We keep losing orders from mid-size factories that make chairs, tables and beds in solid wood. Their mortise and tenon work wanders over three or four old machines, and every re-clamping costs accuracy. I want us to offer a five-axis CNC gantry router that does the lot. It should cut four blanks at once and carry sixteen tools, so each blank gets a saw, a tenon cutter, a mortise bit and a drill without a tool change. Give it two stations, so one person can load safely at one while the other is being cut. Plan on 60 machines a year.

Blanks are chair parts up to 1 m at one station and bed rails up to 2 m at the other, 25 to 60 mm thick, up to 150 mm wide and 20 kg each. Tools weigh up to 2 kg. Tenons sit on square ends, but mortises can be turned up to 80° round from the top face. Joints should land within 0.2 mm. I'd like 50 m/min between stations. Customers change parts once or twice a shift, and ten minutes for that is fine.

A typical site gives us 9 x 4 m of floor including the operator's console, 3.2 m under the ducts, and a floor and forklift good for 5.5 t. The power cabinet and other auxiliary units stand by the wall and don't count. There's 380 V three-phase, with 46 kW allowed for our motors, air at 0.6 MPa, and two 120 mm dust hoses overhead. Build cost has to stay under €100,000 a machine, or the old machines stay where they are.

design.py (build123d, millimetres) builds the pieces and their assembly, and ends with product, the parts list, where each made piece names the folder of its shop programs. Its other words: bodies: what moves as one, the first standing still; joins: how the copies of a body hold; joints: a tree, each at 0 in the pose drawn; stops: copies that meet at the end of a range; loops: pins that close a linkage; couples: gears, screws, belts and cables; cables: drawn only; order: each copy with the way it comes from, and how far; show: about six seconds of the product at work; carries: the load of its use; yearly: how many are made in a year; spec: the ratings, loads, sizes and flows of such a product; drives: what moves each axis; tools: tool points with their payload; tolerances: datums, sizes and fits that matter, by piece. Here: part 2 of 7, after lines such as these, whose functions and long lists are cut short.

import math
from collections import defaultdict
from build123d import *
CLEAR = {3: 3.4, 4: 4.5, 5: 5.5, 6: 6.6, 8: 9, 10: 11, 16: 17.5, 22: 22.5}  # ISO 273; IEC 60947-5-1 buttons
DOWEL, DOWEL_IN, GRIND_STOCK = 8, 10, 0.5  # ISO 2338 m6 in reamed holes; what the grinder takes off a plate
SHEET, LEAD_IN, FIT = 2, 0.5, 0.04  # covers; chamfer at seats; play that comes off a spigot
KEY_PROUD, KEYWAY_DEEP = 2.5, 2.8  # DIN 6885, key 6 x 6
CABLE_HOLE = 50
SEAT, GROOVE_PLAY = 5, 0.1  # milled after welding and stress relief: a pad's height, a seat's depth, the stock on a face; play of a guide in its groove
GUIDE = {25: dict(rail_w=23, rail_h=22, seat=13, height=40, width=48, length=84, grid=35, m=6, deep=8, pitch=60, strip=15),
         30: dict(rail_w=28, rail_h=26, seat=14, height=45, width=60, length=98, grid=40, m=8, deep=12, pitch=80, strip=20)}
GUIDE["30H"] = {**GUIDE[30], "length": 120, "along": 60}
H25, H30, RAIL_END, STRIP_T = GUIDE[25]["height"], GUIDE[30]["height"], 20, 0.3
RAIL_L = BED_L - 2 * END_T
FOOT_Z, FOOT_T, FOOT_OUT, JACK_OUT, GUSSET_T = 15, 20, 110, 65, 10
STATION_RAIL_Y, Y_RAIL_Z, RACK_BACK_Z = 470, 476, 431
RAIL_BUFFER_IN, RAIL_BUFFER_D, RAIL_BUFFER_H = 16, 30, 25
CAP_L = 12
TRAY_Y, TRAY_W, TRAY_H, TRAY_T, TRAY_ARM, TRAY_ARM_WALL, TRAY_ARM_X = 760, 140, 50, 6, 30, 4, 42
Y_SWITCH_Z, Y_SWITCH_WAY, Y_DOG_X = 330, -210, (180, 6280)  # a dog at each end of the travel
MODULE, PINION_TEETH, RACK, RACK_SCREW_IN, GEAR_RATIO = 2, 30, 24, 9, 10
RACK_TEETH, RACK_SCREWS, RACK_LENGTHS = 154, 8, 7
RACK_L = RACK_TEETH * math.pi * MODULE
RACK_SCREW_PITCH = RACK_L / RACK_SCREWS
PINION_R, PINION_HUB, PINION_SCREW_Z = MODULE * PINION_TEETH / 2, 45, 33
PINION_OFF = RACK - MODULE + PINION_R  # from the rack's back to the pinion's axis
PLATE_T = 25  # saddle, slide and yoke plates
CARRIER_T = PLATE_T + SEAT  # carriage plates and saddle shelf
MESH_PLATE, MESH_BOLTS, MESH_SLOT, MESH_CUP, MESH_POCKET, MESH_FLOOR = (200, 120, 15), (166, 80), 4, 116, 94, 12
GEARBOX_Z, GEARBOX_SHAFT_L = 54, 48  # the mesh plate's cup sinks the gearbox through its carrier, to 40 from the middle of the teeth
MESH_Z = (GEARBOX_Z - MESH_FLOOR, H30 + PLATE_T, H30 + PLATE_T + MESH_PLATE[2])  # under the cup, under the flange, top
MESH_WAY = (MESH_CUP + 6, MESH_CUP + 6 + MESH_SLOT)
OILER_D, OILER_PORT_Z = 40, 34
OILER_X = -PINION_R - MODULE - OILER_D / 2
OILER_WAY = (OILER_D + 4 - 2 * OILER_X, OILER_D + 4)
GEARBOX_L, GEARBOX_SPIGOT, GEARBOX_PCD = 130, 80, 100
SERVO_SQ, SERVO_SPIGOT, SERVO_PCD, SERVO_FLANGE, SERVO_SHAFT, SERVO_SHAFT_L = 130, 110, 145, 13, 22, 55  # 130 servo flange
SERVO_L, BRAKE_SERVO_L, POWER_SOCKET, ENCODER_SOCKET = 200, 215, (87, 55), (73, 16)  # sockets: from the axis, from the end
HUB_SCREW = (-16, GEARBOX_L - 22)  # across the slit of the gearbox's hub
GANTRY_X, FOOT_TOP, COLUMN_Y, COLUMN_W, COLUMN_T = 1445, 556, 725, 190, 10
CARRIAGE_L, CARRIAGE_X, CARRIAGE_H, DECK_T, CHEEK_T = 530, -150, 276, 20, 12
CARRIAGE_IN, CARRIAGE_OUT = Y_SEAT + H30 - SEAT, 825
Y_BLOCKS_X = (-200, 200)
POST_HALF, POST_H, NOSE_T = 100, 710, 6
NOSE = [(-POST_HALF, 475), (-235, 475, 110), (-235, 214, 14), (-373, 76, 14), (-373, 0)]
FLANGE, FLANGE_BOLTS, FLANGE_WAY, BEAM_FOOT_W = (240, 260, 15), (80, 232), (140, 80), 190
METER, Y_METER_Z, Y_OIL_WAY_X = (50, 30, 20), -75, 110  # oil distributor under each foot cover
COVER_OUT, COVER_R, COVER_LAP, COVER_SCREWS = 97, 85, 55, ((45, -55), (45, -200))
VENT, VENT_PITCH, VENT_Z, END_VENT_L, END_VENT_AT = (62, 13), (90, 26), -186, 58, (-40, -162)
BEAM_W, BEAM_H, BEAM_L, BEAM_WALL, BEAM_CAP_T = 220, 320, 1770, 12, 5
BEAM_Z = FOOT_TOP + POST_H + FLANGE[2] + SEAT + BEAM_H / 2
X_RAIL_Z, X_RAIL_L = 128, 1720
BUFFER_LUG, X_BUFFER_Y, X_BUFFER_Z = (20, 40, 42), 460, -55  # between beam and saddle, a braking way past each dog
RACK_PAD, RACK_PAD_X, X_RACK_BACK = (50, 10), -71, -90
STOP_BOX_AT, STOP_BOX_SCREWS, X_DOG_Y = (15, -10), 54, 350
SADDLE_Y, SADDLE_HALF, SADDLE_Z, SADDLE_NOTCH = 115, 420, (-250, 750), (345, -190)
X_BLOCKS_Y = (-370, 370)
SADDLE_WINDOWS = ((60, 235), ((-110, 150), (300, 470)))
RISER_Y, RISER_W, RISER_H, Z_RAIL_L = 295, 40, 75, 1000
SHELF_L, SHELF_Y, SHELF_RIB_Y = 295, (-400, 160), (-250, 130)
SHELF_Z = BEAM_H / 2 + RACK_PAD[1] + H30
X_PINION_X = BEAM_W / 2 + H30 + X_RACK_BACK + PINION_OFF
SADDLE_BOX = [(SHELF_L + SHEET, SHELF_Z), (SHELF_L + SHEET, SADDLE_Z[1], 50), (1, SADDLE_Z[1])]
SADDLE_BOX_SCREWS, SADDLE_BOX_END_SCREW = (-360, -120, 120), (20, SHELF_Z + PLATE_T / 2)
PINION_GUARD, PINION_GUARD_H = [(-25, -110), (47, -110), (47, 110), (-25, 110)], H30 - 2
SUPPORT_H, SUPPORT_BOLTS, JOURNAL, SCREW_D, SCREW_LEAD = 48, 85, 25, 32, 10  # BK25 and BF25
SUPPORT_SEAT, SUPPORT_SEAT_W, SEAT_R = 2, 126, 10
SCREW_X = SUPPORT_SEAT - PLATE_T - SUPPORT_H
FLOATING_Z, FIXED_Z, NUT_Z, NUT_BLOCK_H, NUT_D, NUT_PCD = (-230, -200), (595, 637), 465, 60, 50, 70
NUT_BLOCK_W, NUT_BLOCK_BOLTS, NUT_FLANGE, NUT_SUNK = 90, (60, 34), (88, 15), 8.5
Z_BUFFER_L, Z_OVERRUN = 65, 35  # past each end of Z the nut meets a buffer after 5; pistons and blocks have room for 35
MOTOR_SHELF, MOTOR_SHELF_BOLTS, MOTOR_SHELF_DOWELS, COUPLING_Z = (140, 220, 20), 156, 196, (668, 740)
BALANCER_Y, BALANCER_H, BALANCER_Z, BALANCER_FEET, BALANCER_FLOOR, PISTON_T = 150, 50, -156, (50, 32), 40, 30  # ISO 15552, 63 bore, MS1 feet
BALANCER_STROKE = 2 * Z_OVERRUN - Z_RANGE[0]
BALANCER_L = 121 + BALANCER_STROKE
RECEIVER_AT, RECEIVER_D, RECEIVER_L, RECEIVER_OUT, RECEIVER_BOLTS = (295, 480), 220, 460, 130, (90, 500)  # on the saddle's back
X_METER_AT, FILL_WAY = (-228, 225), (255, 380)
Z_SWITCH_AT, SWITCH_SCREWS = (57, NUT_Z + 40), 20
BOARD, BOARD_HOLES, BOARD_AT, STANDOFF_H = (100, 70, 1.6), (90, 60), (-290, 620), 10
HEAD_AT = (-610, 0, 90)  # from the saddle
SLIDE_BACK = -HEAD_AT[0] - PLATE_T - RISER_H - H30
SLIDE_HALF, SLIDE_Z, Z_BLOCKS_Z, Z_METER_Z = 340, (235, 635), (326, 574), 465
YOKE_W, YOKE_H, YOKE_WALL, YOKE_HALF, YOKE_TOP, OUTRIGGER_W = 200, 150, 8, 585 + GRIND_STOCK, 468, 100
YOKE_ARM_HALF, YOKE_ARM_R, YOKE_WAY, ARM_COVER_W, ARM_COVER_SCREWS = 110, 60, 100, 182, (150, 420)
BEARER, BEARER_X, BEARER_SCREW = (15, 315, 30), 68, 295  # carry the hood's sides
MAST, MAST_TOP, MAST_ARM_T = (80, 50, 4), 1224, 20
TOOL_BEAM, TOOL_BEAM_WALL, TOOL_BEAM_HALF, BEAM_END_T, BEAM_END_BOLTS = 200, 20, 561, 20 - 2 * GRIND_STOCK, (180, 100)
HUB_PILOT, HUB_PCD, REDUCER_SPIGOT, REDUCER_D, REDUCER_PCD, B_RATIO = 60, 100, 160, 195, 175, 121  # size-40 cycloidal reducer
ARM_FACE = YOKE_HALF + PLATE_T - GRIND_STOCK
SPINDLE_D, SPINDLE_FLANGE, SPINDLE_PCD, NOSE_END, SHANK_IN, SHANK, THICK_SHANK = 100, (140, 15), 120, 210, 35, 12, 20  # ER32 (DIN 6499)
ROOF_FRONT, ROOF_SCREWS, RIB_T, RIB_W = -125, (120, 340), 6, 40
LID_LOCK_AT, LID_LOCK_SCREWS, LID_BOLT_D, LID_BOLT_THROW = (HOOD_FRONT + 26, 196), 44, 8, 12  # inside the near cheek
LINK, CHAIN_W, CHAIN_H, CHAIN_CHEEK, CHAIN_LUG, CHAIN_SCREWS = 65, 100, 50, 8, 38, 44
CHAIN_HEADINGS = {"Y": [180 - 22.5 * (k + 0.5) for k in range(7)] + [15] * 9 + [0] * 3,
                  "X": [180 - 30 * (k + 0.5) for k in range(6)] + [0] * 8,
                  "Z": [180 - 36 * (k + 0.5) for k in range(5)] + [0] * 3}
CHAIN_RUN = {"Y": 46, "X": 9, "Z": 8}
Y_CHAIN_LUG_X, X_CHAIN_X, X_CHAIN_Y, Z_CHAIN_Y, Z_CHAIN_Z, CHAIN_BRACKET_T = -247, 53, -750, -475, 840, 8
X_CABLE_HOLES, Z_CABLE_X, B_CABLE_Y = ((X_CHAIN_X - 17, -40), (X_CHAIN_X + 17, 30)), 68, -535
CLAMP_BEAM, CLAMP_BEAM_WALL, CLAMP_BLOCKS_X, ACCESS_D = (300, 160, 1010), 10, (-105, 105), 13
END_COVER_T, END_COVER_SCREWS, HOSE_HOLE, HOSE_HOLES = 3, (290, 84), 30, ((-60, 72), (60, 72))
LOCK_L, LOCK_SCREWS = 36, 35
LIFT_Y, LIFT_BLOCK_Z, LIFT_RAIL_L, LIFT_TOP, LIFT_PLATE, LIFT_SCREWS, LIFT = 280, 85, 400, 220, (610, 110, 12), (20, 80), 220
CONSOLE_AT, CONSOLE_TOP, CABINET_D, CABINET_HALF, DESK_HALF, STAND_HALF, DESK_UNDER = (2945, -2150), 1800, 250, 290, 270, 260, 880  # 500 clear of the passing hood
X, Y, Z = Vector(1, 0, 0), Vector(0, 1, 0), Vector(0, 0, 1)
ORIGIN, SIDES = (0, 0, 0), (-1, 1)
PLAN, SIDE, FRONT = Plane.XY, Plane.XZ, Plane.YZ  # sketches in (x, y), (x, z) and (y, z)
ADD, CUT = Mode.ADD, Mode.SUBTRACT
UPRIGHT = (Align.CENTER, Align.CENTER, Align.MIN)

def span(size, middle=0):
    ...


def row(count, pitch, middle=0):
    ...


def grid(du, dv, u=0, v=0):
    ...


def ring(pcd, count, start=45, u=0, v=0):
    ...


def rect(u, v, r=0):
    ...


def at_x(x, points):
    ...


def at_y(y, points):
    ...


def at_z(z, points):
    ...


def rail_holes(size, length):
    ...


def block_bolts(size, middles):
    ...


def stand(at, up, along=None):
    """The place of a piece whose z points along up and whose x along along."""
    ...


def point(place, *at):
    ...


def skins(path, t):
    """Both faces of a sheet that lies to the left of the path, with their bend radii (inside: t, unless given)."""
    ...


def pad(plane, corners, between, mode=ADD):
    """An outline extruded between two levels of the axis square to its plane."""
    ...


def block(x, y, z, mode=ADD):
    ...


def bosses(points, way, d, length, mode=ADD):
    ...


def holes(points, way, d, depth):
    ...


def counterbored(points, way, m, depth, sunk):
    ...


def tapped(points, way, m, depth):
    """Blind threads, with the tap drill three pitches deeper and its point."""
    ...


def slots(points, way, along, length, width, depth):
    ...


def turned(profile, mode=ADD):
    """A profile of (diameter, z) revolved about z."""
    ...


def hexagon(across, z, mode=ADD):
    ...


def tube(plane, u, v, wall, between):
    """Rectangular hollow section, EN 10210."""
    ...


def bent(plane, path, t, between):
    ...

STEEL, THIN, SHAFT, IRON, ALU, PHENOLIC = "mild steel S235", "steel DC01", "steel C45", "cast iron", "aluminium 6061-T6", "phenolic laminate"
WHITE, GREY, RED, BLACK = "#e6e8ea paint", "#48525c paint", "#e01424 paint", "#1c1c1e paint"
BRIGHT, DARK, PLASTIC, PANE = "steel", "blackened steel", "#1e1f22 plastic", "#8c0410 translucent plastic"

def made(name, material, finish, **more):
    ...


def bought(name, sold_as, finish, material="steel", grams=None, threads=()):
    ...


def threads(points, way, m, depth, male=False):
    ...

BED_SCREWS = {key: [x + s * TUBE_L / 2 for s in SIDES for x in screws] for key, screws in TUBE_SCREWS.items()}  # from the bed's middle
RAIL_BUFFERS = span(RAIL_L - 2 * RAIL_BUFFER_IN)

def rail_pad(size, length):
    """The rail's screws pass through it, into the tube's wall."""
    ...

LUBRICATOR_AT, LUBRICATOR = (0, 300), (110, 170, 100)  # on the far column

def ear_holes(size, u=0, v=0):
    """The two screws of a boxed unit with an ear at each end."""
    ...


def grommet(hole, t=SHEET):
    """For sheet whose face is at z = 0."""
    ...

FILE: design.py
@bought("Grommet 18", "grommet for a 18 mm hole", "black rubber", "rubber EPDM")
def make_grommet_18():
    with BuildPart() as p:
        grommet(18)
    return p.part


@bought("Grommet 30", "grommet for a 30 mm hole in a 10 mm wall", "black rubber", "rubber EPDM")
def make_grommet_30():
    with BuildPart() as p:
        grommet(HOSE_HOLE, CLAMP_BEAM_WALL)
    return p.part


@bought("Grommet 50", "grommet for a 50 mm hole", "black rubber", "rubber EPDM")
def make_grommet_50():
    with BuildPart() as p:
        grommet(CABLE_HOLE)
    return p.part


@bought("Grommet 80", "grommet for a 80 mm hole", "black rubber", "rubber EPDM")
def make_grommet_80():
    with BuildPart() as p:
        grommet(80)
    return p.part


@bought("Yoke grommet 50", "grommet for a 50 mm hole in an 8 mm wall", "black rubber", "rubber EPDM")
def make_yoke_grommet_50():
    with BuildPart() as p:
        grommet(CABLE_HOLE, YOKE_WALL)
    return p.part


@bought("Yoke grommet 100", "grommet for a 100 mm hole in a 25 mm wall", "black rubber", "rubber EPDM")
def make_yoke_grommet_100():
    with BuildPart() as p:
        grommet(YOKE_WAY, ARM_FACE - YOKE_HALF)
    return p.part


# ================================================================ guides, racks and rack drives
GUIDE_25, GUIDE_30 = "linear guide HGH25CA with wipers and pneumatic rail brake", "linear guide HGH30CA with wipers"
LIFT_GUIDE, Y_GUIDE = "linear guide HGH25CA with wipers", "linear guide HGH30HA with wipers"
RACK_SET = "rack and pinion set, module 2, hardened and ground"
X_RAIL_HOLES, Z_RAIL_HOLES = rail_holes(30, X_RAIL_L), rail_holes(30, Z_RAIL_L)
RACK_HOLES = row(RACK_SCREWS, RACK_SCREW_PITCH)
LIFT_RAIL_HOLES = [LIFT_RAIL_L / 2 - down for down in LIFT_SCREWS]


def rail_section(size, play=0):
    w, h = GUIDE[size]["rail_w"] / 2 + play, GUIDE[size]["rail_h"]
    half = [(w, 0), (w, h - 15), (w - 3, h - 12), (w - 3, h - 9), (w, h - 6), (w, h - 2), (w - 2, h + play)]
    return half + [(-u, v) for u, v in half[::-1]]


def rail(size, length, screws, covered=0):
    g = GUIDE[size]
    pad(FRONT, rail_section(size), span(length))
    counterbored([(x, 0, g["rail_h"]) for x in screws], -Z, g["m"], g["rail_h"], g["rail_h"] - g["seat"])
    if covered:
        cover_strip(size, covered, CUT)


def cover_strip(size, length, mode=ADD):
    """Lies flush in the rail's top, and keeps chips out of the screw holes."""
    g = GUIDE[size]
    block(span(length), span(g["strip"] + 0.2 * (mode == CUT)), (g["rail_h"] - STRIP_T, g["rail_h"]), mode)


def block_threads(size):
    g = GUIDE[size]
    return at_z(g["height"], block_bolts(size, [(0, 0)])), -Z, g["m"], g["deep"]


def guide_block(size):
    g = GUIDE[size]
    block(span(g["length"] - 26), span(g["width"]), (6, g["height"]))
    pad(FRONT, rect(span(g["width"] - 2), (6, g["height"] - 2), 3), span(g["length"]))  # end caps with wipers
    pad(FRONT, rail_section(size, FIT), span(g["length"]), CUT)
    holes(*block_threads(size))


RAIL_END_THREADS = [(x, 0, GUIDE[25]["rail_h"]) for x in RAIL_BUFFERS], -Z, 6, 14
STATION_STRIP_L = RAIL_L - 4 * RAIL_BUFFER_IN
LOCK_THREADS = [(0, y, H25) for y in span(LOCK_SCREWS)], -Z, 6, 8


@bought("Station rail", GUIDE_25, BRIGHT, threads=threads(*RAIL_END_THREADS))
def make_station_rail():  # two butted lengths drawn as one
    with BuildPart() as p:
        rail(25, RAIL_L, BED_SCREWS[25], STATION_STRIP_L)
        holes(*RAIL_END_THREADS)
    return p.part


@bought("Lift rail", LIFT_GUIDE, BRIGHT)
def make_lift_rail():
    with BuildPart() as p:
        rail(25, LIFT_RAIL_L, rail_holes(25, LIFT_RAIL_L))
    return p.part


@bought("Y rail", Y_GUIDE, BRIGHT)
def make_y_rail():  # two butted lengths drawn as one
    with BuildPart() as p:
        rail(30, RAIL_L, BED_SCREWS[30], RAIL_L)
    return p.part


@bought("X rail", GUIDE_30, BRIGHT)
def make_x_rail():
    with BuildPart() as p:
        rail(30, X_RAIL_L, X_RAIL_HOLES, X_RAIL_L)
    return p.part


@bought("Z rail", GUIDE_30, BRIGHT)
def make_z_rail():
    with BuildPart() as p:
        rail(30, Z_RAIL_L, Z_RAIL_HOLES)
    return p.part


@bought("Station rail strip", "self-adhesive stainless cover strip for a size-25 rail, cut to length", BRIGHT, "stainless spring steel 301")
def make_station_rail_strip():
    with BuildPart() as p:
        cover_strip(25, STATION_STRIP_L)
    return p.part


@bought("Y rail strip", "self-adhesive stainless cover strip for a size-30 rail, cut to length", BRIGHT, "stainless spring steel 301")
def make_y_rail_strip():
    with BuildPart() as p:
        cover_strip(30, RAIL_L)
    return p.part


@bought("X rail strip", "self-adhesive stainless cover strip for a size-30 rail, cut to length", BRIGHT, "stainless spring steel 301")
def make_x_rail_strip():
    with BuildPart() as p:
        cover_strip(30, X_RAIL_L)
    return p.part


@bought("Station block", GUIDE_25, DARK, grams=510, threads=threads(*block_threads(25)))
def make_station_block():
    with BuildPart() as p:
        guide_block(25)
    return p.part


@bought("Lift block", LIFT_GUIDE, DARK, grams=510, threads=threads(*block_threads(25)))
def make_lift_block():
    return make_station_block()


@bought("Axis block", GUIDE_30, DARK, grams=880, threads=threads(*block_threads(30)))
def make_axis_block():
    with BuildPart() as p:
        guide_block(30)
    return p.part


@bought("Long block", Y_GUIDE, DARK, grams=1160, threads=threads(*block_threads("30H")))
def make_long_block():
    with BuildPart() as p:
        guide_block("30H")
    return p.part


@bought("Rail brake", GUIDE_25, DARK, grams=360, threads=threads(*LOCK_THREADS))
def make_rail_brake():  # springs close it, air opens it
    with BuildPart() as p:
        block(span(LOCK_L), span(58), (6, H25))
        pad(FRONT, rail_section(25, FIT), span(LOCK_L), CUT)
        holes(*LOCK_THREADS)
    return p.part


@bought("Rack", RACK_SET, DARK)
def make_rack():
    pitch, lean = math.pi * MODULE, math.tan(math.radians(20))
    root, tip, foot = RACK - 2.25 * MODULE, pitch / 4 - MODULE * lean, pitch / 4 + 1.25 * MODULE * lean
    teeth = [c for x in row(RACK_TEETH, pitch) for c in ((x - foot, root), (x - tip, RACK), (x + tip, RACK), (x + foot, root))]
    with BuildPart() as p:
        pad(PLAN, [(-RACK_L / 2, 0), (-RACK_L / 2, root), *teeth, (RACK_L / 2, root), (RACK_L / 2, 0)], (0, RACK))
        holes([(x, RACK_SCREW_IN, RACK) for x in RACK_HOLES], -Z, 7.8, RACK)
        holes([(x, RACK_SCREW_IN, RACK) for x in RACK_HOLES], -Z, 12, 7)
    return p.part


def key_seat(d, z, mode=ADD, play=0):
    """A 6 x 6 key (DIN 6885) on a shaft, or its way in a hub."""
    block((0, d / 2 + (KEYWAY_DEEP if play else KEY_PROUD)), span(6 + play), z, mode)


PINION_THREAD = [(PINION_HUB / 2, 0, PINION_SCREW_Z)], -X, 6, (PINION_HUB - SERVO_SHAFT) / 2 - KEYWAY_DEEP


@bought("Pinion", RACK_SET, BRIGHT, threads=threads(*PINION_THREAD))
def make_pinion():
    base, involute = PINION_R * math.cos(math.radians(20)), lambda a: math.tan(a) - a
    half = lambda r: (math.pi * MODULE / 4 - 0.06) / PINION_R + involute(math.radians(20)) - involute(math.acos(min(1, base / r)))
    radii = [PINION_R + MODULE * k for k in (-1.25, -0.9, -0.5, 0, 0.5, 1)]
    flanks = [(r, -half(r)) for r in radii] + [(r, half(r)) for r in radii[::-1]]
    turns = [2 * math.pi * k / PINION_TEETH for k in range(PINION_TEETH)]
    with BuildPart() as p:
        pad(PLAN, [(r * math.cos(t + a), r * math.sin(t + a)) for t in turns for r, a in flanks], (2, RACK + 2))
        bosses([(0, 0, RACK + 2)], Z, PINION_HUB, 14)
        holes([ORIGIN], Z, SERVO_SHAFT, 40)
        key_seat(SERVO_SHAFT, (0, 40), CUT, FIT)
        holes(*PINION_THREAD)
    return p.part


GEARBOX = "planetary gearbox, size 90, 10:1, 130 N m rated, 210 N m accelerating, shaft 22 x 48"
GEARBOX_THREADS = at_z(0, ring(GEARBOX_PCD, 4)), Z, 6, 12
GEARBOX_MOTOR_THREADS = at_z(GEARBOX_L, ring(SERVO_PCD, 4)), -Z, 8, 16
HUB_THREAD = [(HUB_SCREW[0], -1, HUB_SCREW[1])], -Y, 5, 14
MESH_HOLES = grid(*MESH_BOLTS)
MESH_CUP_RIM, MESH_POCKET_RIM = rect(span(MESH_CUP), span(MESH_CUP), 12), rect(span(MESH_POCKET), span(MESH_POCKET), 10)
OILER_THREAD = [(0, 0, MESH_Z[0])], Z, 6, 9


def drive_opening():
    """Lets the mesh plate's cup and the oiler through their carrier."""
    (cup_u, cup_v), (oiler_u, oiler_v) = ([size / 2 for size in way] for way in (MESH_WAY, OILER_WAY))
    quarter = [(oiler_u, oiler_v, 6), (cup_u, oiler_v, 4), (cup_u, cup_v, 12)]
    half = quarter + [(-u, v, r) for u, v, r in quarter[::-1]]
    return half + [(u, -v, r) for u, v, r in half[::-1]]


@made("Mesh plate", ALU, "aluminium")
def make_mesh_plate():
    low, seat, top = MESH_Z
    with BuildPart() as p:
        pad(PLAN, rect(span(MESH_PLATE[0]), span(MESH_PLATE[1]), 8), (seat, top))
        pad(PLAN, MESH_CUP_RIM, (low, seat))
        pad(PLAN, MESH_POCKET_RIM, (GEARBOX_Z, top), CUT)
        holes([(0, 0, low)], Z, GEARBOX_SPIGOT, MESH_FLOOR)
        counterbored(at_z(low, ring(GEARBOX_PCD, 4)), Z, 6, MESH_FLOOR, 6)
        slots(at_z(seat, MESH_HOLES), Z, Y, CLEAR[10] + MESH_SLOT, CLEAR[10], top - seat)
        tapped([(OILER_X, 0, low)], Z, 6, 12)
    return p.part


@bought("Pinion oiler", "felt oiling roller 40 x 22 on a hollow M6 axle", "#d8d2b4 plastic", grams=60, threads=threads(*OILER_THREAD, True))
def make_pinion_oiler():  # roller and axle drawn as one
    low = MESH_Z[0]
    with BuildPart() as p:
        turned([(0, 3), (OILER_D - 0.1, 3), (OILER_D - 0.1, 25), (10, 25), (10, low), (6, low), (6, low + 9), (0, low + 9)])
        hexagon(13, (27, low))
    return p.part


@bought("Gearbox", GEARBOX, "aluminium", grams=3600, threads=threads(*GEARBOX_THREADS) + threads(*GEARBOX_MOTOR_THREADS))
def make_gearbox():
    with BuildPart() as p:
        turned([(0, -8), (GEARBOX_SPIGOT - 2, -8), (GEARBOX_SPIGOT - FIT, -7), (GEARBOX_SPIGOT - FIT, 0), (88, 0), (88, GEARBOX_L), (0, GEARBOX_L)])
        pad(PLAN, rect(span(90), span(90), 8), (0, 16))
        pad(PLAN, rect(span(SERVO_SQ), span(SERVO_SQ), 10), (GEARBOX_L - 30, GEARBOX_L))
        turned([(0, -8), (35.1, -8), (35.1, 20), (70, 20), (70, 60.1), (20.1, 60.1), (20.1, 66), (50, 66), (50, GEARBOX_L - 6),
                (SERVO_SPIGOT, GEARBOX_L - 6), (SERVO_SPIGOT, GEARBOX_L), (0, GEARBOX_L)], CUT)
        holes([(HUB_SCREW[0], 0, HUB_SCREW[1])], Y, 12, SERVO_SQ)  # for the key
        holes(*GEARBOX_THREADS)
        holes(*GEARBOX_MOTOR_THREADS)
    return p.part


@bought("Gearbox output", GEARBOX, BRIGHT, grams=900)
def make_gearbox_output():
    tip, shoulder = -GEARBOX_SHAFT_L, 40 - GEARBOX_Z
    with BuildPart() as p:
        turned([(0, tip), (SERVO_SHAFT - 2, tip), (SERVO_SHAFT + 0.03, tip + 1), (SERVO_SHAFT + 0.03, shoulder), (35, shoulder), (35, 20.1), (68, 20.1), (68, 60), (0, 60)])
        key_seat(SERVO_SHAFT, (tip + 3, shoulder - 3))
    return p.part


@bought("Gearbox input", GEARBOX, BRIGHT, grams=400, threads=threads(*HUB_THREAD))
def make_gearbox_input():
    with BuildPart() as p:
        turned([(0, 60.2), (20, 60.2), (20, 66.1), (44, 66.1), (44, GEARBOX_L - 12), (0, GEARBOX_L - 12)])
        holes([(0, 0, GEARBOX_L)], -Z, SERVO_SHAFT, SERVO_SHAFT_L + 1)
        key_seat(SERVO_SHAFT, (GEARBOX_L - SERVO_SHAFT_L, GEARBOX_L), CUT, FIT)
        block((-22, 0), span(2), (GEARBOX_L - 45, GEARBOX_L), CUT)
        counterbored([(HUB_SCREW[0], 22, HUB_SCREW[1])], -Y, 5, 21, 16)
        holes(*HUB_THREAD)
    return p.part


SERVO = "AC servo motor, 130 flange, 380 V 2.3 kW, 7.2 N m, 3000 rpm, 17-bit absolute encoder, brake 12 N m"
BRAKE_SERVO = "AC servo motor, 130 flange, 380 V 3 kW, 9.55 N m, 3000 rpm, 17-bit absolute encoder, brake 12 N m"


def servo_case(length):
    half = SERVO_SQ / 2
    pad(PLAN, rect(span(SERVO_SQ), span(SERVO_SQ), 10), (0, SERVO_FLANGE))
    pad(PLAN, [(half, 24), (24, half), (-24, half), (-half, 24), (-half, -24), (-24, -half), (24, -half), (half, -24)], (SERVO_FLANGE, length - 30))
    turned([(0, -5), (SERVO_SPIGOT - 2, -5), (SERVO_SPIGOT - FIT, -4), (SERVO_SPIGOT - FIT, 0), (100, 0), (100, length, 6), (0, length)])
    for (out, back), d in ((POWER_SOCKET, 28), (ENCODER_SOCKET, 18)):
        bosses([(out, 0, length - back)], -X, d, 30)
    turned([(0, -5), (25.1, -5), (25.1, 20), (81, 20), (81, length - 50), (0, length - 50)], CUT)
    holes(at_z(0, ring(SERVO_PCD, 4)), Z, CLEAR[8], SERVO_FLANGE)


def servo_rotor(length):
    turned([(0, -SERVO_SHAFT_L), (SERVO_SHAFT - 2, -SERVO_SHAFT_L), (SERVO_SHAFT, 1 - SERVO_SHAFT_L), (SERVO_SHAFT, -5), (25, -5), (25, 20.1),
            (80, 20.1), (80, length - 50.1), (0, length - 50.1)])
    key_seat(SERVO_SHAFT, (3 - SERVO_SHAFT_L, -14))


@bought("Servo motor", SERVO, BLACK, grams=6800)
def make_servo_motor():
    with BuildPart() as p:
        servo_case(SERVO_L)
    return p.part


@bought("Servo rotor", SERVO, BRIGHT, grams=2200)
def make_servo_rotor():
    with BuildPart() as p:
        servo_rotor(SERVO_L)
    return p.part


@bought("Brake servo motor", BRAKE_SERVO, BLACK, grams=7800)
def make_brake_servo_motor():
    with BuildPart() as p:
        servo_case(BRAKE_SERVO_L)
    return p.part


@bought("Brake servo rotor", BRAKE_SERVO, BRIGHT, grams=2900)
def make_brake_servo_rotor():
    with BuildPart() as p:
        servo_rotor(BRAKE_SERVO_L)
    return p.part


SWITCH_HOLES = [(u, 0) for u in span(SWITCH_SCREWS)]


@bought("Lid switch", "inductive safety switch, block 18 x 18, two outputs, 24 V", "#e8c818 plastic", "PBT-GF30", 45)
@bought("Home switch", "inductive proximity switch, block 18 x 18, PNP 24 V", "#e07818 plastic", "PBT-GF30", 45)
def make_proximity_switch():  # senses steel within 8
    with BuildPart() as p:
        pad(PLAN, rect(span(36), span(18), 2), (0, 18))
        holes(at_z(18, SWITCH_HOLES), -Z, CLEAR[4], 18)
        holes(at_z(18, SWITCH_HOLES), -Z, 8, 6)
    return p.part


LID_LOCK = "guard-locking safety switch with solenoid bolt, 24 V 6 W, holds 1300 N"


@bought("Lid lock", LID_LOCK, "#e8c818 plastic", "PBT-GF30", 260)
def make_lid_lock():
    with BuildPart() as p:
        pad(PLAN, rect(span(LID_LOCK_SCREWS + 12), span(28), 3), (0, 12))
        pad(PLAN, rect(span(30), span(28), 3), (12, 60))
        holes([ORIGIN], Z, LID_BOLT_D + 0.1, 45)
        holes([(u, 0, 0) for u in span(LID_LOCK_SCREWS)], Z, CLEAR[4], 12)
    return p.part


@bought("Lid bolt", LID_LOCK, BRIGHT, grams=20)
def make_lid_bolt():  # drawn back; shot, it stands through the lid's end rib
    with BuildPart() as p:
        turned([(0, -RIB_T), (LID_BOLT_D - 3, -RIB_T), (LID_BOLT_D, 2 - RIB_T), (LID_BOLT_D, 45), (0, 45)])
    return p.part


# ================================================================ energy chains: origin where the loop leaves the resting run
def chain_pins(axis):
    pins = [(0, 0)]
    for heading in map(math.radians, CHAIN_HEADINGS[axis]):
        pins.append((pins[-1][0] + LINK * math.cos(heading), pins[-1][1] + LINK * math.sin(heading)))
    return pins


def chain_links(axis):
    """The middle of each link of the loop, x along it and z to the outside."""
    pins = chain_pins(axis)
    return [Pos((a[0] + b[0]) / 2, 0, (a[1] + b[1]) / 2) * Rot(0, -heading, 0) for a, b, heading in zip(pins, pins[1:], CHAIN_HEADINGS[axis])]


def loop_screws(axis):
    u, v = chain_pins(axis)[-1]
    return [(u + CHAIN_LUG, y, v - CHAIN_H / 2) for y in span(CHAIN_SCREWS)]


def run_screws(axis):
    return [(CHAIN_RUN[axis] * LINK + CHAIN_LUG, y, -CHAIN_H / 2) for y in span(CHAIN_SCREWS)]


def chain_lug(screws, width):
    u, _, v = screws[0]
    block((u - CHAIN_LUG - 10, u + 10), span(width), (v, v + 5))
    holes(screws, Z, CLEAR[6], 5)


def chain_loop(axis):
    links, inner = chain_links(axis), CHAIN_W / 2 - CHAIN_CHEEK
    for s in SIDES:
        with Locations(*[link * Pos(0, s * (inner + 3), 0) for link in links]):
            Box(LINK, 6, CHAIN_H - 8)
        bosses(at_y(s * inner, chain_pins(axis)), Y * s, CHAIN_H - 2, CHAIN_CHEEK)
        holes(at_y(s * CHAIN_W / 2, chain_pins(axis)), Y * -s, 16, 3)
    with Locations(*[link * Pos(0, 0, 7 - CHAIN_H / 2) for link in links[2:]]):
        Box(16, 2 * inner, 4)
    chain_lug(loop_screws(axis), CHAIN_W - 4)


def chain_run(axis):
    half, middles = CHAIN_W / 2 - CHAIN_CHEEK - 0.2, row(CHAIN_RUN[axis], LINK, CHAIN_RUN[axis] * LINK / 2)
    for s in SIDES:
        block((-10, CHAIN_RUN[axis] * LINK + 10), (s * half, s * (half - 5)), span(CHAIN_H))
    with Locations(*[(u, 0, s * (CHAIN_H / 2 - 2)) for u in middles for s in SIDES]):
        Box(22, 2 * half, 4)
    chain_lug(run_screws(axis), 2 * half)


CHAINS = {axis: f"energy chain 35 x 75, pitch 65, {len(CHAIN_HEADINGS[axis]) + CHAIN_RUN[axis]} links, with end brackets" for axis in "YXZ"}
BLUE = "#2458dc plastic"


@bought("Y chain run", CHAINS["Y"], PLASTIC, "PA6")
def make_y_chain_run():
    with BuildPart() as p:
        chain_run("Y")
    return p.part


@bought("Y chain loop", CHAINS["Y"], PLASTIC, "PA6")
def make_y_chain_loop():
    with BuildPart() as p:
        chain_loop("Y")
    return p.part


@bought("X chain run", CHAINS["X"], PLASTIC, "PA6")
def make_x_chain_run():
    with BuildPart() as p:
        chain_run("X")
    return p.part


@bought("X chain loop", CHAINS["X"], PLASTIC, "PA6")
def make_x_chain_loop():
    with BuildPart() as p:
        chain_loop("X")
    return p.part


@bought("Z chain run", CHAINS["Z"], PLASTIC, "PA6")
def make_z_chain_run():
    with BuildPart() as p:
        chain_run("Z")
    return p.part


@bought("Z chain loop", CHAINS["Z"], PLASTIC, "PA6")
def make_z_chain_loop():
    with BuildPart() as p:
        chain_loop("Z")
    return p.part


@bought("Y chain crossbar", CHAINS["Y"], BLUE, "PA6")
@bought("X chain crossbar", CHAINS["X"], BLUE, "PA6")
@bought("Z chain crossbar", CHAINS["Z"], BLUE, "PA6")
def make_chain_crossbar():
    with BuildPart() as p:
        pad(SIDE, rect(span(28), (CHAIN_H / 2 - 7, CHAIN_H / 2 - 1), 1.5), span(CHAIN_W - 2 * CHAIN_CHEEK))
    return p.part


# Where the sub-assemblies stand
COLUMN = Pos(GANTRY_X, 0, FOOT_TOP)
CARRIAGE = COLUMN * Pos(CARRIAGE_X, 0, 0)
CROSS_BEAM = Pos(GANTRY_X, 0, BEAM_Z)
SADDLE = CROSS_BEAM * Pos(-BEAM_W / 2 - H30, SADDLE_Y, 0)
HEAD = SADDLE * Pos(*HEAD_AT)
CONSOLE = Pos(*CONSOLE_AT, 0)
Y_CHAIN = CARRIAGE * Pos(Y_CHAIN_LUG_X - loop_screws("Y")[0][0], TRAY_Y, -loop_screws("Y")[0][2])
X_CHAIN = CROSS_BEAM * stand((X_CHAIN_X, X_CHAIN_Y, (BEAM_H + CHAIN_H) / 2), Z, Y)
Z_CHAIN = SADDLE * stand((-CHAIN_H / 2, Z_CHAIN_Y, Z_CHAIN_Z), -X, -Z)


def seen_from(frame, place, points):
    """Points of a placed unit, in the coordinates of the piece that carries it."""
    return [tuple(point(frame.inverse() * place, *p)) for p in points]


# ================================================================ gantry
Y_BLOCK_HOLES = block_bolts("30H", [(x, Y_RAIL_Z - FOOT_TOP) for x in Y_BLOCKS_X])
BLOCK_GROOVE_Z = span(GUIDE["30H"]["width"] + GROOVE_PLAY, Y_RAIL_Z - FOOT_TOP - GROOVE_PLAY / 2)
Y_PINION_Z = RACK_BACK_Z - PINION_OFF - FOOT_TOP
Y_SWITCH_AT = (-160, Y_SWITCH_Z - FOOT_TOP)
FLANGE_HOLES = [(x, y) for x in row(3, FLANGE_BOLTS[0]) for y in span(FLANGE_BOLTS[1])]
FLANGE_DOWELS = [(s * FLANGE_BOLTS[0] / 2, s * FLANGE_BOLTS[1] / 2) for s in SIDES]  # reamed with the gantry set square
BEAM_DOWELS = [(x, y + s * COLUMN_Y, -BEAM_H / 2) for s in SIDES for x, y in FLANGE_DOWELS]
FOOT_COVER = [(0, 0), (-COVER_OUT, 0, COVER_R), (-COVER_OUT, -CARRIAGE_H)]
DECK_W = CARRIAGE_OUT - CARRIAGE_IN
STOP_BOX_HOLES = [(s * STOP_BOX_SCREWS / 2, s * STOP_BOX_SCREWS / 2) for s in SIDES]
STOP_BOX = stand((STOP_BOX_AT[0], 0, STOP_BOX_AT[1]), -Y)


@made("Carriage plate", STEEL, WHITE)
def make_carriage_plate():
    face = -CARRIER_T / 2
    with BuildPart() as p:
        block(span(CARRIAGE_L), span(CARRIER_T), (-CARRIAGE_H, -DECK_T))
        block(span(CARRIAGE_L), (face, face + SEAT), BLOCK_GROOVE_Z, CUT)  # its upper shoulder rests on the blocks
        holes(at_y(face, Y_BLOCK_HOLES), Y, CLEAR[8], CARRIER_T)
        pad(SIDE, [(u, v + Y_PINION_Z, r) for u, v, r in drive_opening()], span(CARRIER_T), CUT)
        tapped(at_y(-face, ear_holes(METER, 0, Y_METER_Z)), -Y, 4, 8)
        holes([(s * Y_OIL_WAY_X, face, Y_METER_Z) for s in SIDES], Y, 14, CARRIER_T)
        holes(at_y(face, grid(*MESH_BOLTS, 0, Y_PINION_Z)), Y, 10, CARRIER_T)
        holes([(x, face, Y_SWITCH_AT[1]) for x in span(SWITCH_SCREWS, Y_SWITCH_AT[0])], Y, 4, CARRIER_T)
        holes([(Y_SWITCH_WAY, face, Y_SWITCH_AT[1])], Y, 14, CARRIER_T)
    return p.part


@made("Near deck", STEEL, WHITE)
def make_near_deck():
    with BuildPart() as p:
        block(span(CARRIAGE_L), (0, DECK_W), span(DECK_T))
        holes([(-CARRIAGE_X, COLUMN_Y - CARRIAGE_IN, -DECK_T / 2)], Z, 80, DECK_T)
    return p.part


@made("Far deck", STEEL, WHITE)
def make_far_deck():
    with BuildPart() as p:
        add(make_near_deck())
        holes([(Y_CHAIN_LUG_X, y, -DECK_T / 2) for y in span(CHAIN_SCREWS, TRAY_Y - CARRIAGE_IN)], Z, 6, DECK_T)
    return p.part


@made("Foot cheek", STEEL, WHITE)
def make_foot_cheek():
    with BuildPart() as p:
        block(span(CHEEK_T), (0, DECK_W - CARRIER_T), (-CARRIAGE_H, -DECK_T))
        holes(at_x(-CHEEK_T / 2, COVER_SCREWS), X, 5, CHEEK_T)
    return p.part

@made("Column side", STEEL, WHITE)
def make_column_side():
    with BuildPart() as p:
        pad(SIDE, [*skins(NOSE, NOSE_T)[0], (POST_HALF, 0), (POST_HALF, POST_H), (-POST_HALF, POST_H)], span(COLUMN_T))
    return p.part


@made("Column pump side", STEEL, WHITE)
def make_column_pump_side():
    with BuildPart() as p:
        add(make_column_side())
        holes(at_y(-COLUMN_T / 2, ear_holes(LUBRICATOR, *LUBRICATOR_AT)), Y, 4, COLUMN_T)
        holes([(0, -COLUMN_T / 2, LUBRICATOR_AT[1] - 140)], Y, 20, COLUMN_T)
    return p.part


@made("Column back", STEEL, WHITE)
def make_column_back():
    with BuildPart() as p:
        Box(COLUMN_T, COLUMN_W - 2 * COLUMN_T, POST_H, align=UPRIGHT)
    return p.part


@made("Column web", STEEL, WHITE)
def make_column_web():
    with BuildPart() as p:
        add(make_column_back())
        pad(FRONT, rect(span(130), (25, 300), 25), span(COLUMN_T), CUT)  # cable way behind the nose
    return p.part


@made("Near nose", STEEL, WHITE)
def make_near_nose():
    with BuildPart() as p:
        bent(SIDE, NOSE, NOSE_T, span(COLUMN_W - 2 * COLUMN_T))
    return p.part


@made("Far nose", STEEL, WHITE)
def make_far_nose():
    with BuildPart() as p:
        add(make_near_nose())
        pad(FRONT, rect(span(80, TRAY_Y - COLUMN_Y), (-10, 42), 6), span(20, NOSE[-1][0]), CUT)  # takes the Y chain's cables
    return p.part


@made("Column flange", STEEL, WHITE)
def make_column_flange():
    w, d, t = FLANGE
    with BuildPart() as p:
        pad(PLAN, rect(span(w), span(d), 6), (0, t))
        pad(PLAN, rect(*map(span, FLANGE_WAY), 20), (0, t), CUT)
        holes(at_z(0, FLANGE_HOLES), Z, CLEAR[10], t)
        holes(at_z(0, FLANGE_DOWELS), Z, DOWEL, t)
    return p.part


@made("Foot cover", THIN, WHITE)
def make_foot_cover():
    with BuildPart() as p:
        bent(FRONT, FOOT_COVER, SHEET, span(CARRIAGE_L))
        slots([(x, -COVER_OUT, z) for x in row(5, VENT_PITCH[0]) for z in row(6, VENT_PITCH[1], VENT_Z)], Y, X, *VENT, SHEET)
    return p.part


@made("Foot cover end", THIN, WHITE)
def make_foot_cover_end():
    with BuildPart() as p:
        pad(FRONT, [(COVER_LAP, 0), *FOOT_COVER[1:], (COVER_LAP, -CARRIAGE_H)], span(SHEET))
        slots([(-SHEET / 2, END_VENT_AT[0], z) for z in row(8, VENT_PITCH[1], END_VENT_AT[1])], X, Y, END_VENT_L, VENT[1], SHEET)
        holes(at_x(-SHEET / 2, COVER_SCREWS), X, CLEAR[6], SHEET)
    return p.part


@made("Cross beam", STEEL, WHITE)
def make_cross_beam():
    front, top = -BEAM_W / 2, BEAM_H / 2
    with BuildPart() as p:
        tube(SIDE, BEAM_W, BEAM_H, BEAM_WALL, span(BEAM_L))
        holes([(front, y, s * X_RAIL_Z) for s in SIDES for y in X_RAIL_HOLES], X, 8, BEAM_WALL)
        holes(at_x(front, grid(X_RAIL_L + CAP_L, 2 * X_RAIL_Z)), X, 5, BEAM_WALL)
        holes([(x, y + s * COLUMN_Y, -top) for s in SIDES for x, y in FLANGE_HOLES], Z, 10, BEAM_WALL)
        holes(BEAM_DOWELS, Z, DOWEL, BEAM_WALL)
        holes(at_z(-top, grid(70, 2 * COLUMN_Y)), Z, CABLE_HOLE, BEAM_WALL)
        holes(at_z(top, X_CABLE_HOLES), -Z, CABLE_HOLE, BEAM_WALL)
        holes(seen_from(CROSS_BEAM, X_CHAIN, run_screws("X")), -Z, 6, BEAM_WALL)
    return p.part


@made("Beam cap", STEEL, WHITE)
def make_beam_cap():
    with BuildPart() as p:
        pad(SIDE, rect(span(BEAM_W), span(BEAM_H), BEAM_WALL + 2), (0, BEAM_CAP_T))
        holes(seen_from(Pos(), STOP_BOX, at_z(0, STOP_BOX_HOLES)), Y, 4, BEAM_CAP_T)
        holes(at_y(0, [STOP_BOX_AT]), Y, 20, BEAM_CAP_T)
    return p.part


@made("Beam foot", STEEL, WHITE)
def make_beam_foot():  # screws and dowels pass through it, into the beam's wall
    with BuildPart() as p:
        pad(PLAN, rect(span(BEAM_FOOT_W), span(FLANGE[1]), 6), (-SEAT, 0))
        pad(PLAN, rect(*map(span, FLANGE_WAY), 20), (-SEAT, 0), CUT)
        holes(at_z(0, FLANGE_HOLES + FLANGE_DOWELS), -Z, CLEAR[10], SEAT)
    return p.part


@made("X rail pad", STEEL, WHITE)
def make_x_rail_pad():
    with BuildPart() as p:
        rail_pad(30, X_RAIL_L)
    return p.part


@made("Rack pad", STEEL, WHITE)
def make_rack_pad():
    with BuildPart() as p:
        Box(RACK_PAD[0], BEAM_L, RACK_PAD[1], align=UPRIGHT)
        holes([(X_RACK_BACK + RACK_SCREW_IN - RACK_PAD_X, y, 0) for y in RACK_HOLES], Z, 6, RACK_PAD[1])
    return p.part


@made("Buffer lug", STEEL, WHITE)
def make_buffer_lug():
    with BuildPart() as p:
        Box(*BUFFER_LUG, align=UPRIGHT)
        holes([(-BUFFER_LUG[0] / 2, 0, H30 / 2)], X, 8, BUFFER_LUG[0])
    return p.part


STOP_STATION = "emergency stop station, two NC contacts, 24 V"


@bought("Stop button box", STOP_STATION, PLASTIC, "ABS", 70)
def make_stop_button_box():
    with BuildPart() as p:
        pad(PLAN, rect(span(72), span(72), 6), (0, 32))
        holes(at_z(0, STOP_BOX_HOLES), Z, CLEAR[4], 32)
    return p.part


@bought("Stop button lid", STOP_STATION, "#eeeeee plastic", "ABS", 47)
def make_stop_button_lid():
    with BuildPart() as p:
        pad(PLAN, rect(span(72), span(72), 6), (32, 58))
        fillet(p.edges().group_by(Axis.Z)[-1], 2)
        holes(at_z(58, STOP_BOX_HOLES), -Z, CLEAR[4], 26)
        holes(at_z(58, STOP_BOX_HOLES), -Z, 8, 18)
    return p.part


@bought("Stop button disc", STOP_STATION, "#f0d820 plastic", "ABS", 3)
def make_stop_button_disc():
    with BuildPart() as p:
        turned(rect((26, 60), (58, 59)))
    return p.part


@bought("Emergency stop button", STOP_STATION, "#e01424 plastic", "ABS", 40)
def make_emergency_stop_button():
    with BuildPart() as p:
        turned([(0, 58), (26, 58), (26, 72), (42, 72), (42, 85, 6), (0, 88)])
    return p.part


# ================================================================ saddle
X_BLOCKS = [(y, s * X_RAIL_Z) for s in SIDES for y in X_BLOCKS_Y]
FIXED_HOLES = grid(SUPPORT_BOLTS, 22, 0, sum(FIXED_Z) / 2)
FLOATING_HOLES = [(y, sum(FLOATING_Z) / 2) for y in span(SUPPORT_BOLTS)]
BALANCER_HOLES = grid(BALANCER_FEET[0], BALANCER_L + 2 * BALANCER_FEET[1], 0, BALANCER_L / 2)
BALANCER_X = -PLATE_T - BALANCER_H
BALANCER_TIP = HEAD_AT[2] + MAST_TOP - BALANCER_Z  # the mast arm's underside, from the cylinder's foot
RECEIVER_HOLES = grid(*RECEIVER_BOLTS)
X_METER_HOLES = [(X_METER_AT[0], z) for z, _ in ear_holes(METER, X_METER_AT[1])]
MOTOR_SHELF_HOLES, MOTOR_SHELF_PINS = ([(-PLATE_T / 2, y) for y in span(apart)] for apart in (MOTOR_SHELF_BOLTS, MOTOR_SHELF_DOWELS))
X_LUG = seen_from(SADDLE, X_CHAIN, loop_screws("X"))
Z_RUN_LUG = seen_from(SADDLE, Z_CHAIN, run_screws("Z"))
Z_LOOP_LUG = seen_from(HEAD, Z_CHAIN, loop_screws("Z"))
# Seats for the X blocks, open below so that the saddle can be let down over the rack; for the screw's supports; for the mesh plate
X_BLOCK_SEATS = [rect((s * (RISER_Y + RISER_W / 2), s * (SADDLE_HALF + SEAT_R)), (SADDLE_Z[0] - SEAT_R, X_RAIL_Z + GUIDE[30]["width"] / 2 + SEAT_R), SEAT_R) for s in SIDES]
SUPPORT_SEATS = [rect(span(SUPPORT_SEAT_W), (low - SEAT_R, high + SEAT_R), SEAT_R) for low, high in (FIXED_Z, FLOATING_Z)]
MESH_SEAT = rect(span(MESH_PLATE[1] + 2 * SEAT_R, X_PINION_X), span(MESH_PLATE[0] + 2 * SEAT_R), SEAT_R)


def saddle_outline(top):
    half = [(SADDLE_NOTCH[0], SADDLE_Z[0]), (*SADDLE_NOTCH, 12), (SADDLE_HALF, SADDLE_NOTCH[1]), (SADDLE_HALF, top)]
    pad(FRONT, half + [(-c[0], *c[1:]) for c in half[::-1]], (-PLATE_T, 0))
    for s in SIDES:
        for z in SADDLE_WINDOWS[1]:
            pad(FRONT, rect([s * y for y in SADDLE_WINDOWS[0]], z, 25), (-PLATE_T, 0), CUT)


@made("Saddle plate", STEEL, WHITE)
def make_saddle_plate():
    with BuildPart() as p:
        saddle_outline(SADDLE_Z[1])
        for seat in X_BLOCK_SEATS:
            pad(FRONT, seat, (-SEAT, 0), CUT)
        for seat in SUPPORT_SEATS:
            pad(FRONT, seat, (-PLATE_T, SUPPORT_SEAT - PLATE_T), CUT)
        for s in SIDES:
            holes([(0, y + s * BALANCER_Y, z + BALANCER_Z) for y, z in BALANCER_HOLES], -X, 8, PLATE_T)
        holes(at_x(0, block_bolts(30, X_BLOCKS)), -X, CLEAR[8], PLATE_T)
        holes(at_x(0, FIXED_HOLES + FLOATING_HOLES), -X, 10, PLATE_T)
        tapped([(0, y, 0) for y in span(SWITCH_SCREWS)], -X, 4, 10)
        tapped([(-PLATE_T, Z_SWITCH_AT[0], z) for z in span(SWITCH_SCREWS, Z_SWITCH_AT[1])], X, 4, 10)
        tapped(at_x(0, grid(*BOARD_HOLES, *BOARD_AT)), -X, 3, 8)
        holes(at_x(0, grid(*RECEIVER_BOLTS, *RECEIVER_AT)), -X, 8, PLATE_T)
        tapped(at_x(-PLATE_T, X_METER_HOLES), X, 4, 8)
        tapped(at_z(SADDLE_Z[1], MOTOR_SHELF_HOLES), -Z, 10, 20)
        holes(at_z(SADDLE_Z[1], MOTOR_SHELF_PINS), -Z, DOWEL, DOWEL_IN + 2)
    return p.part


@made("Rail riser", STEEL, WHITE)
def make_rail_riser():
    with BuildPart() as p:
        block((-RISER_H, 0), span(RISER_W), span(Z_RAIL_L))
        tapped([(-RISER_H, 0, z) for z in Z_RAIL_HOLES], X, 8, 14)
    return p.part


@made("Saddle shelf", STEEL, WHITE)
def make_saddle_shelf():
    with BuildPart() as p:
        block((0, SHELF_L), SHELF_Y, (0, CARRIER_T))
        pad(PLAN, MESH_SEAT, (PLATE_T, CARRIER_T), CUT)
        pad(PLAN, [(v + X_PINION_X, u, r) for u, v, r in drive_opening()], (0, PLATE_T), CUT)
        holes(at_z(0, grid(*MESH_BOLTS[::-1], X_PINION_X)), Z, 10, PLATE_T)
        tapped([(SHELF_L, y, PLATE_T / 2) for y in SADDLE_BOX_SCREWS], -X, 5, 12)
        for s, y in zip(SIDES, SHELF_Y):
            tapped([(SADDLE_BOX_END_SCREW[0], y, PLATE_T / 2)], Y * -s, 5, 12)
    return p.part


@made("Pinion guard", THIN, WHITE)
def make_pinion_guard():
    with BuildPart() as p:
        bent(PLAN, PINION_GUARD, SHEET, (-PINION_GUARD_H, 0))
        pad(FRONT, rect(span(MESH_WAY[0] + 8), span(12), 2), (0, MESH_CUP), CUT)  # clears the mesh plate's cup
    return p.part


@made("Saddle rib", STEEL, WHITE)
def make_saddle_rib():
    with BuildPart() as p:
        pad(SIDE, [(12, 0), (110, 0), (110, 15), (15, 110), (0, 110), (0, 12)], span(GUSSET_T))
    return p.part


@made("Motor shelf", STEEL, WHITE)
def make_motor_shelf():
    length, w, t = MOTOR_SHELF
    with BuildPart() as p:
        pad(PLAN, rect((-SCREW_X - length, -SCREW_X), span(w), 4), (0, t))
        holes([ORIGIN], Z, SERVO_SPIGOT, t)
        holes(at_z(0, ring(SERVO_PCD, 4)), Z, 8, t)
        holes([(x - SCREW_X, y, 0) for x, y in MOTOR_SHELF_HOLES], Z, CLEAR[10], t)
        holes([(x - SCREW_X, y, 0) for x, y in MOTOR_SHELF_PINS], Z, DOWEL, t)  # pinned with its register in line with the screw
    return p.part


@made("X chain bracket", STEEL, WHITE)
def make_x_chain_bracket():
    with BuildPart() as p:
        block((0, max(x for x, _, _ in X_LUG) + 30), span(60), (-CHAIN_BRACKET_T, 0))
        holes([(x, 0, 0) for x, _, _ in X_LUG], -Z, 6, CHAIN_BRACKET_T)
    return p.part


@made("Z chain anchor", STEEL, WHITE)
def make_z_chain_anchor():
    with BuildPart() as p:
        block((0, CHAIN_BRACKET_T), (-45, 70), span(50))
        holes([(0, y, 0) for y in span(CHAIN_SCREWS)], X, 6, CHAIN_BRACKET_T)
    return p.part


@made("Saddle box", THIN, WHITE)
def make_saddle_box():
    with BuildPart() as p:
        bent(SIDE, SADDLE_BOX, SHEET, SHELF_Y)
        holes([(SHELF_L, y, SHELF_Z + PLATE_T / 2) for y in SADDLE_BOX_SCREWS], X, CLEAR[6], SHEET)
        slots([(SHELF_L, y, z) for y in row(3, VENT_PITCH[0]) for z in row(6, VENT_PITCH[1], 520)], X, Y, *VENT, SHEET)
        holes([(Z_CABLE_X, 0, SADDLE_Z[1])], -Z, CABLE_HOLE, SHEET)
    return p.part


@made("Saddle box end", THIN, WHITE)
def make_saddle_box_end():
    with BuildPart() as p:
        pad(SIDE, [*SADDLE_BOX, (SADDLE_BOX[-1][0], SHELF_Z)], span(SHEET))
        holes(at_y(-SHEET / 2, [SADDLE_BOX_END_SCREW]), Y, CLEAR[6], SHEET)
        holes(at_y(-SHEET / 2, [FILL_WAY]), Y, 18, SHEET)  # air for the receiver
    return p.part


@made("Saddle box mouth", THIN, WHITE)
def make_saddle_box_mouth():
    with BuildPart() as p:
        add(make_saddle_box_end())
        pad(SIDE, rect((40, X_LUG[0][0] + 36), (SHELF_Z - 10, X_LUG[0][2] + CHAIN_H + 8), 6), span(SHEET), CUT)  # for both chains
    return p.part


BALL_SCREW = "ball screw 32 x 10 with preloaded flange nut"


def support(z, bolts):
    """A BK or BF block about the screw's axis, its foot toward +x."""
    pad(PLAN, [(SUPPORT_H, -53), (SUPPORT_H, 53), (-22, 53), (-22, 32), (-32, 32), (-32, -32), (-22, -32), (-22, -53)], z)
    holes([(0, 0, z[0])], Z, JOURNAL + FIT, z[1] - z[0])
    counterbored(at_x(-22, bolts), X, 10, SUPPORT_H + 22, 11)


@bought("Fixed support", "screw support BK25 with paired 7205 angular-contact bearings", DARK, grams=2400)
def make_fixed_support():
    with BuildPart() as p:
        support(FIXED_Z, FIXED_HOLES)
    return p.part


@bought("Floating support", "screw support BF25 with 6205 bearing", DARK, grams=1500)
def make_floating_support():
    with BuildPart() as p:
        support(FLOATING_Z, FLOATING_HOLES)
    return p.part


LOCK_NUT_THREAD = {"d": JOURNAL, "pitch": 1.5, "from": [0, 0, FIXED_Z[1]], "to": [0, 0, FIXED_Z[1] + 22]}


@bought("Ball screw", BALL_SCREW, BRIGHT, threads=[{"male": True, **LOCK_NUT_THREAD}])
def make_ball_screw():
    low, high, end = FLOATING_Z[1] + 3, FIXED_Z[0] - FIT, COUPLING_Z[0] + 30
    with BuildPart() as p:
        turned([(0, FLOATING_Z[0]), (JOURNAL, FLOATING_Z[0]), (JOURNAL, low), (SCREW_D, low), (SCREW_D, high), (JOURNAL, high),
                (JOURNAL, FIXED_Z[1] + 22), (20, FIXED_Z[1] + 22), (20, end), (0, end)])
        key_seat(19, (COUPLING_Z[0] + 2, end - 2))
    return p.part


@bought("Screw lock nut", "precision lock nut M25 x 1.5", DARK, threads=[{"male": False, **LOCK_NUT_THREAD}])
def make_screw_lock_nut():
    with BuildPart() as p:
        hexagon(36, (FIXED_Z[1] + FIT, FIXED_Z[1] + 18))
        holes([(0, 0, FIXED_Z[1])], Z, JOURNAL, 18)
    return p.part


@bought("Ball nut", BALL_SCREW, BRIGHT, grams=1000)
def make_ball_nut():
    d, t = NUT_FLANGE
    with BuildPart() as p:
        turned([(SCREW_D + 0.1, -t), (d, -t), (d, 0), (NUT_D - FIT, 0), (NUT_D - FIT, 70), (NUT_D - 2, 71), (SCREW_D + 0.1, 71)])
        counterbored(at_z(-t, ring(NUT_PCD, 4)), Z, 8, t, NUT_SUNK)
    return p.part


@made("Nut block", STEEL, DARK)
def make_nut_block():
    foot = HEAD_AT[0] + SLIDE_BACK - SCREW_X
    with BuildPart() as p:
        block((foot, 38), span(NUT_BLOCK_W), (0, NUT_BLOCK_H))
        holes([ORIGIN], Z, NUT_D, NUT_BLOCK_H)
        tapped(at_z(0, ring(NUT_PCD, 4)), Z, 8, 16)
        tapped(at_x(foot, grid(*NUT_BLOCK_BOLTS, 0, NUT_BLOCK_H / 2)), X, 10, 18)
    return p.part


@bought("Z buffer", "ribbed polyurethane buffer sleeve 80 / 52 x 65, 90 Shore A", "black rubber", "TPU", 190)
def make_z_buffer():  # stops head, screw and rotor from full speed, 175 J, in 17
    with BuildPart() as p:
        turned([(NUT_D + 2, 0), *[(80 if k % 2 == 0 else 72, Z_BUFFER_L * k / 10) for k in range(11)], (NUT_D + 2, Z_BUFFER_L)])
    return p.part


@bought("Coupling", "disc coupling 20 / 22 with keyed clamp hubs, 60 N m", "aluminium", ALU, 480)
def make_coupling():
    low, high = COUPLING_Z
    with BuildPart() as p:
        turned([(20, low), (56, low), (56, low + 28), (46, low + 28), (46, high - 28), (56, high - 28), (56, high), (SERVO_SHAFT, high),
                (SERVO_SHAFT, low + 36), (20, low + 36)])
        key_seat(SERVO_SHAFT, COUPLING_Z, CUT, FIT)
    return p.part


BALANCER = "pneumatic balance cylinder ISO 15552, 63 x 650, with feet and extended rod"  # the pair lifts 3700 N of the head's 4700 at the top, 4750 at the bottom
ROD_END_THREAD = {"d": 16, "pitch": 1.5}


@bought("Balance cylinder", BALANCER, "aluminium", ALU, 4600)
def make_balance_cylinder():
    roof = BALANCER_FLOOR + BALANCER_STROKE + PISTON_T
    with BuildPart() as p:
        Cylinder(35, BALANCER_L, align=UPRIGHT)
        for end, s in ((0, -1), (BALANCER_L, 1)):
            pad(PLAN, rect(span(75), span(75), 8), sorted((end, end - s * 36)))
            block((20, BALANCER_H), span(75), (end, end + s * 5))
            block((BALANCER_H - 5, BALANCER_H), span(75), (end, end + s * (BALANCER_FEET[1] + 13)))
        turned([(0, BALANCER_FLOOR), (63, BALANCER_FLOOR), (63, roof), (20.1, roof), (20.1, BALANCER_L), (0, BALANCER_L)], CUT)
        holes(at_x(BALANCER_H, BALANCER_HOLES), -X, CLEAR[8], 5)
    return p.part


@bought("Balance rod", BALANCER, "chrome", grams=2400, threads=[{"male": True, **ROD_END_THREAD, "from": [0, 0, BALANCER_TIP], "to": [0, 0, BALANCER_TIP + 42]}])
def make_balance_rod():
    piston = BALANCER_FLOOR + BALANCER_STROKE - Z_OVERRUN
    with BuildPart() as p:
        turned([(0, piston), (62.9, piston), (62.9, piston + PISTON_T), (20, piston + PISTON_T), (20, BALANCER_TIP - 25), (30, BALANCER_TIP - 20),
                (30, BALANCER_TIP), (16, BALANCER_TIP), (16, BALANCER_TIP + 42), (0, BALANCER_TIP + 42)])
    return p.part


@bought("Rod nut", "ISO4032 M16x1.5", "zinc steel")
def make_rod_nut():
    return make_nut(16)


@bought("Air receiver", "air receiver 15 l, 11 bar, with relieving regulator, check valve, safety valve and drain", "#2458dc paint", grams=9000)
def make_air_receiver():  # the balancers' 3.6 l of stroke swing its pressure from 0.6 to 0.76 MPa
    ends = span(RECEIVER_L)
    with BuildPart() as p:
        turned([(0, ends[0]), (RECEIVER_D, ends[0], 70), (RECEIVER_D, ends[1], 70), (0, ends[1])])
        for s in SIDES:
            block((0, RECEIVER_OUT), span(RECEIVER_BOLTS[0] + 24), (s * 176, s * 180))
            block((RECEIVER_OUT - 4, RECEIVER_OUT), span(RECEIVER_BOLTS[0] + 24), (s * 176, s * (RECEIVER_BOLTS[1] / 2 + 10)))
        bosses([(5 - RECEIVER_D / 2, 0, FILL_WAY[1] - RECEIVER_AT[1])], -X, 40, 60)  # regulator
        holes(at_x(RECEIVER_OUT, RECEIVER_HOLES), -X, CLEAR[8], 4)
    return p.part


@made("Sensor board", "FR4", "green")
def make_sensor_board():
    with BuildPart() as p:
        Box(*BOARD, align=UPRIGHT)
        holes(at_z(0, grid(*BOARD_HOLES)), Z, 3.2, BOARD[2])
    return p.part


@bought("Board pillar", "brass pillar M3 x 10, male and female", "brass", "brass C360",
        threads=threads([ORIGIN], -Z, 3, 4, True) + threads([(0, 0, STANDOFF_H)], -Z, 3, 7))
def make_board_pillar():
    with BuildPart() as p:
        hexagon(5.5, (0, STANDOFF_H))
        bosses([ORIGIN], -Z, 3, 4)
        holes([(0, 0, STANDOFF_H)], -Z, 3, 7)
    return p.part


# ================================================================ slide, yoke and tool beam
Z_BLOCKS = [(s * RISER_Y, z) for s in SIDES for z in Z_BLOCKS_Z]
NUT_BLOCK_HOLES = grid(*NUT_BLOCK_BOLTS, 0, NUT_Z + NUT_BLOCK_H / 2 - HEAD_AT[2])
ROOF_HOLES = [(x, y) for x in (-ROOF_SCREWS[0] / 2, ROOF_SCREWS[0] / 3) for y in row(4, ROOF_SCREWS[1])]
BEARER_HOLES = grid(2 * BEARER_X, 2 * (ARM_FACE + BEARER_SCREW))
REDUCER_HOLES, HUB_HOLES, SPINDLE_HOLES = ring(REDUCER_PCD, 8, 22.5), ring(HUB_PCD, 6, 0), ring(SPINDLE_PCD, 4)
BEAM_END_HOLES = grid(*BEAM_END_BOLTS) + grid(*BEAM_END_BOLTS[::-1])
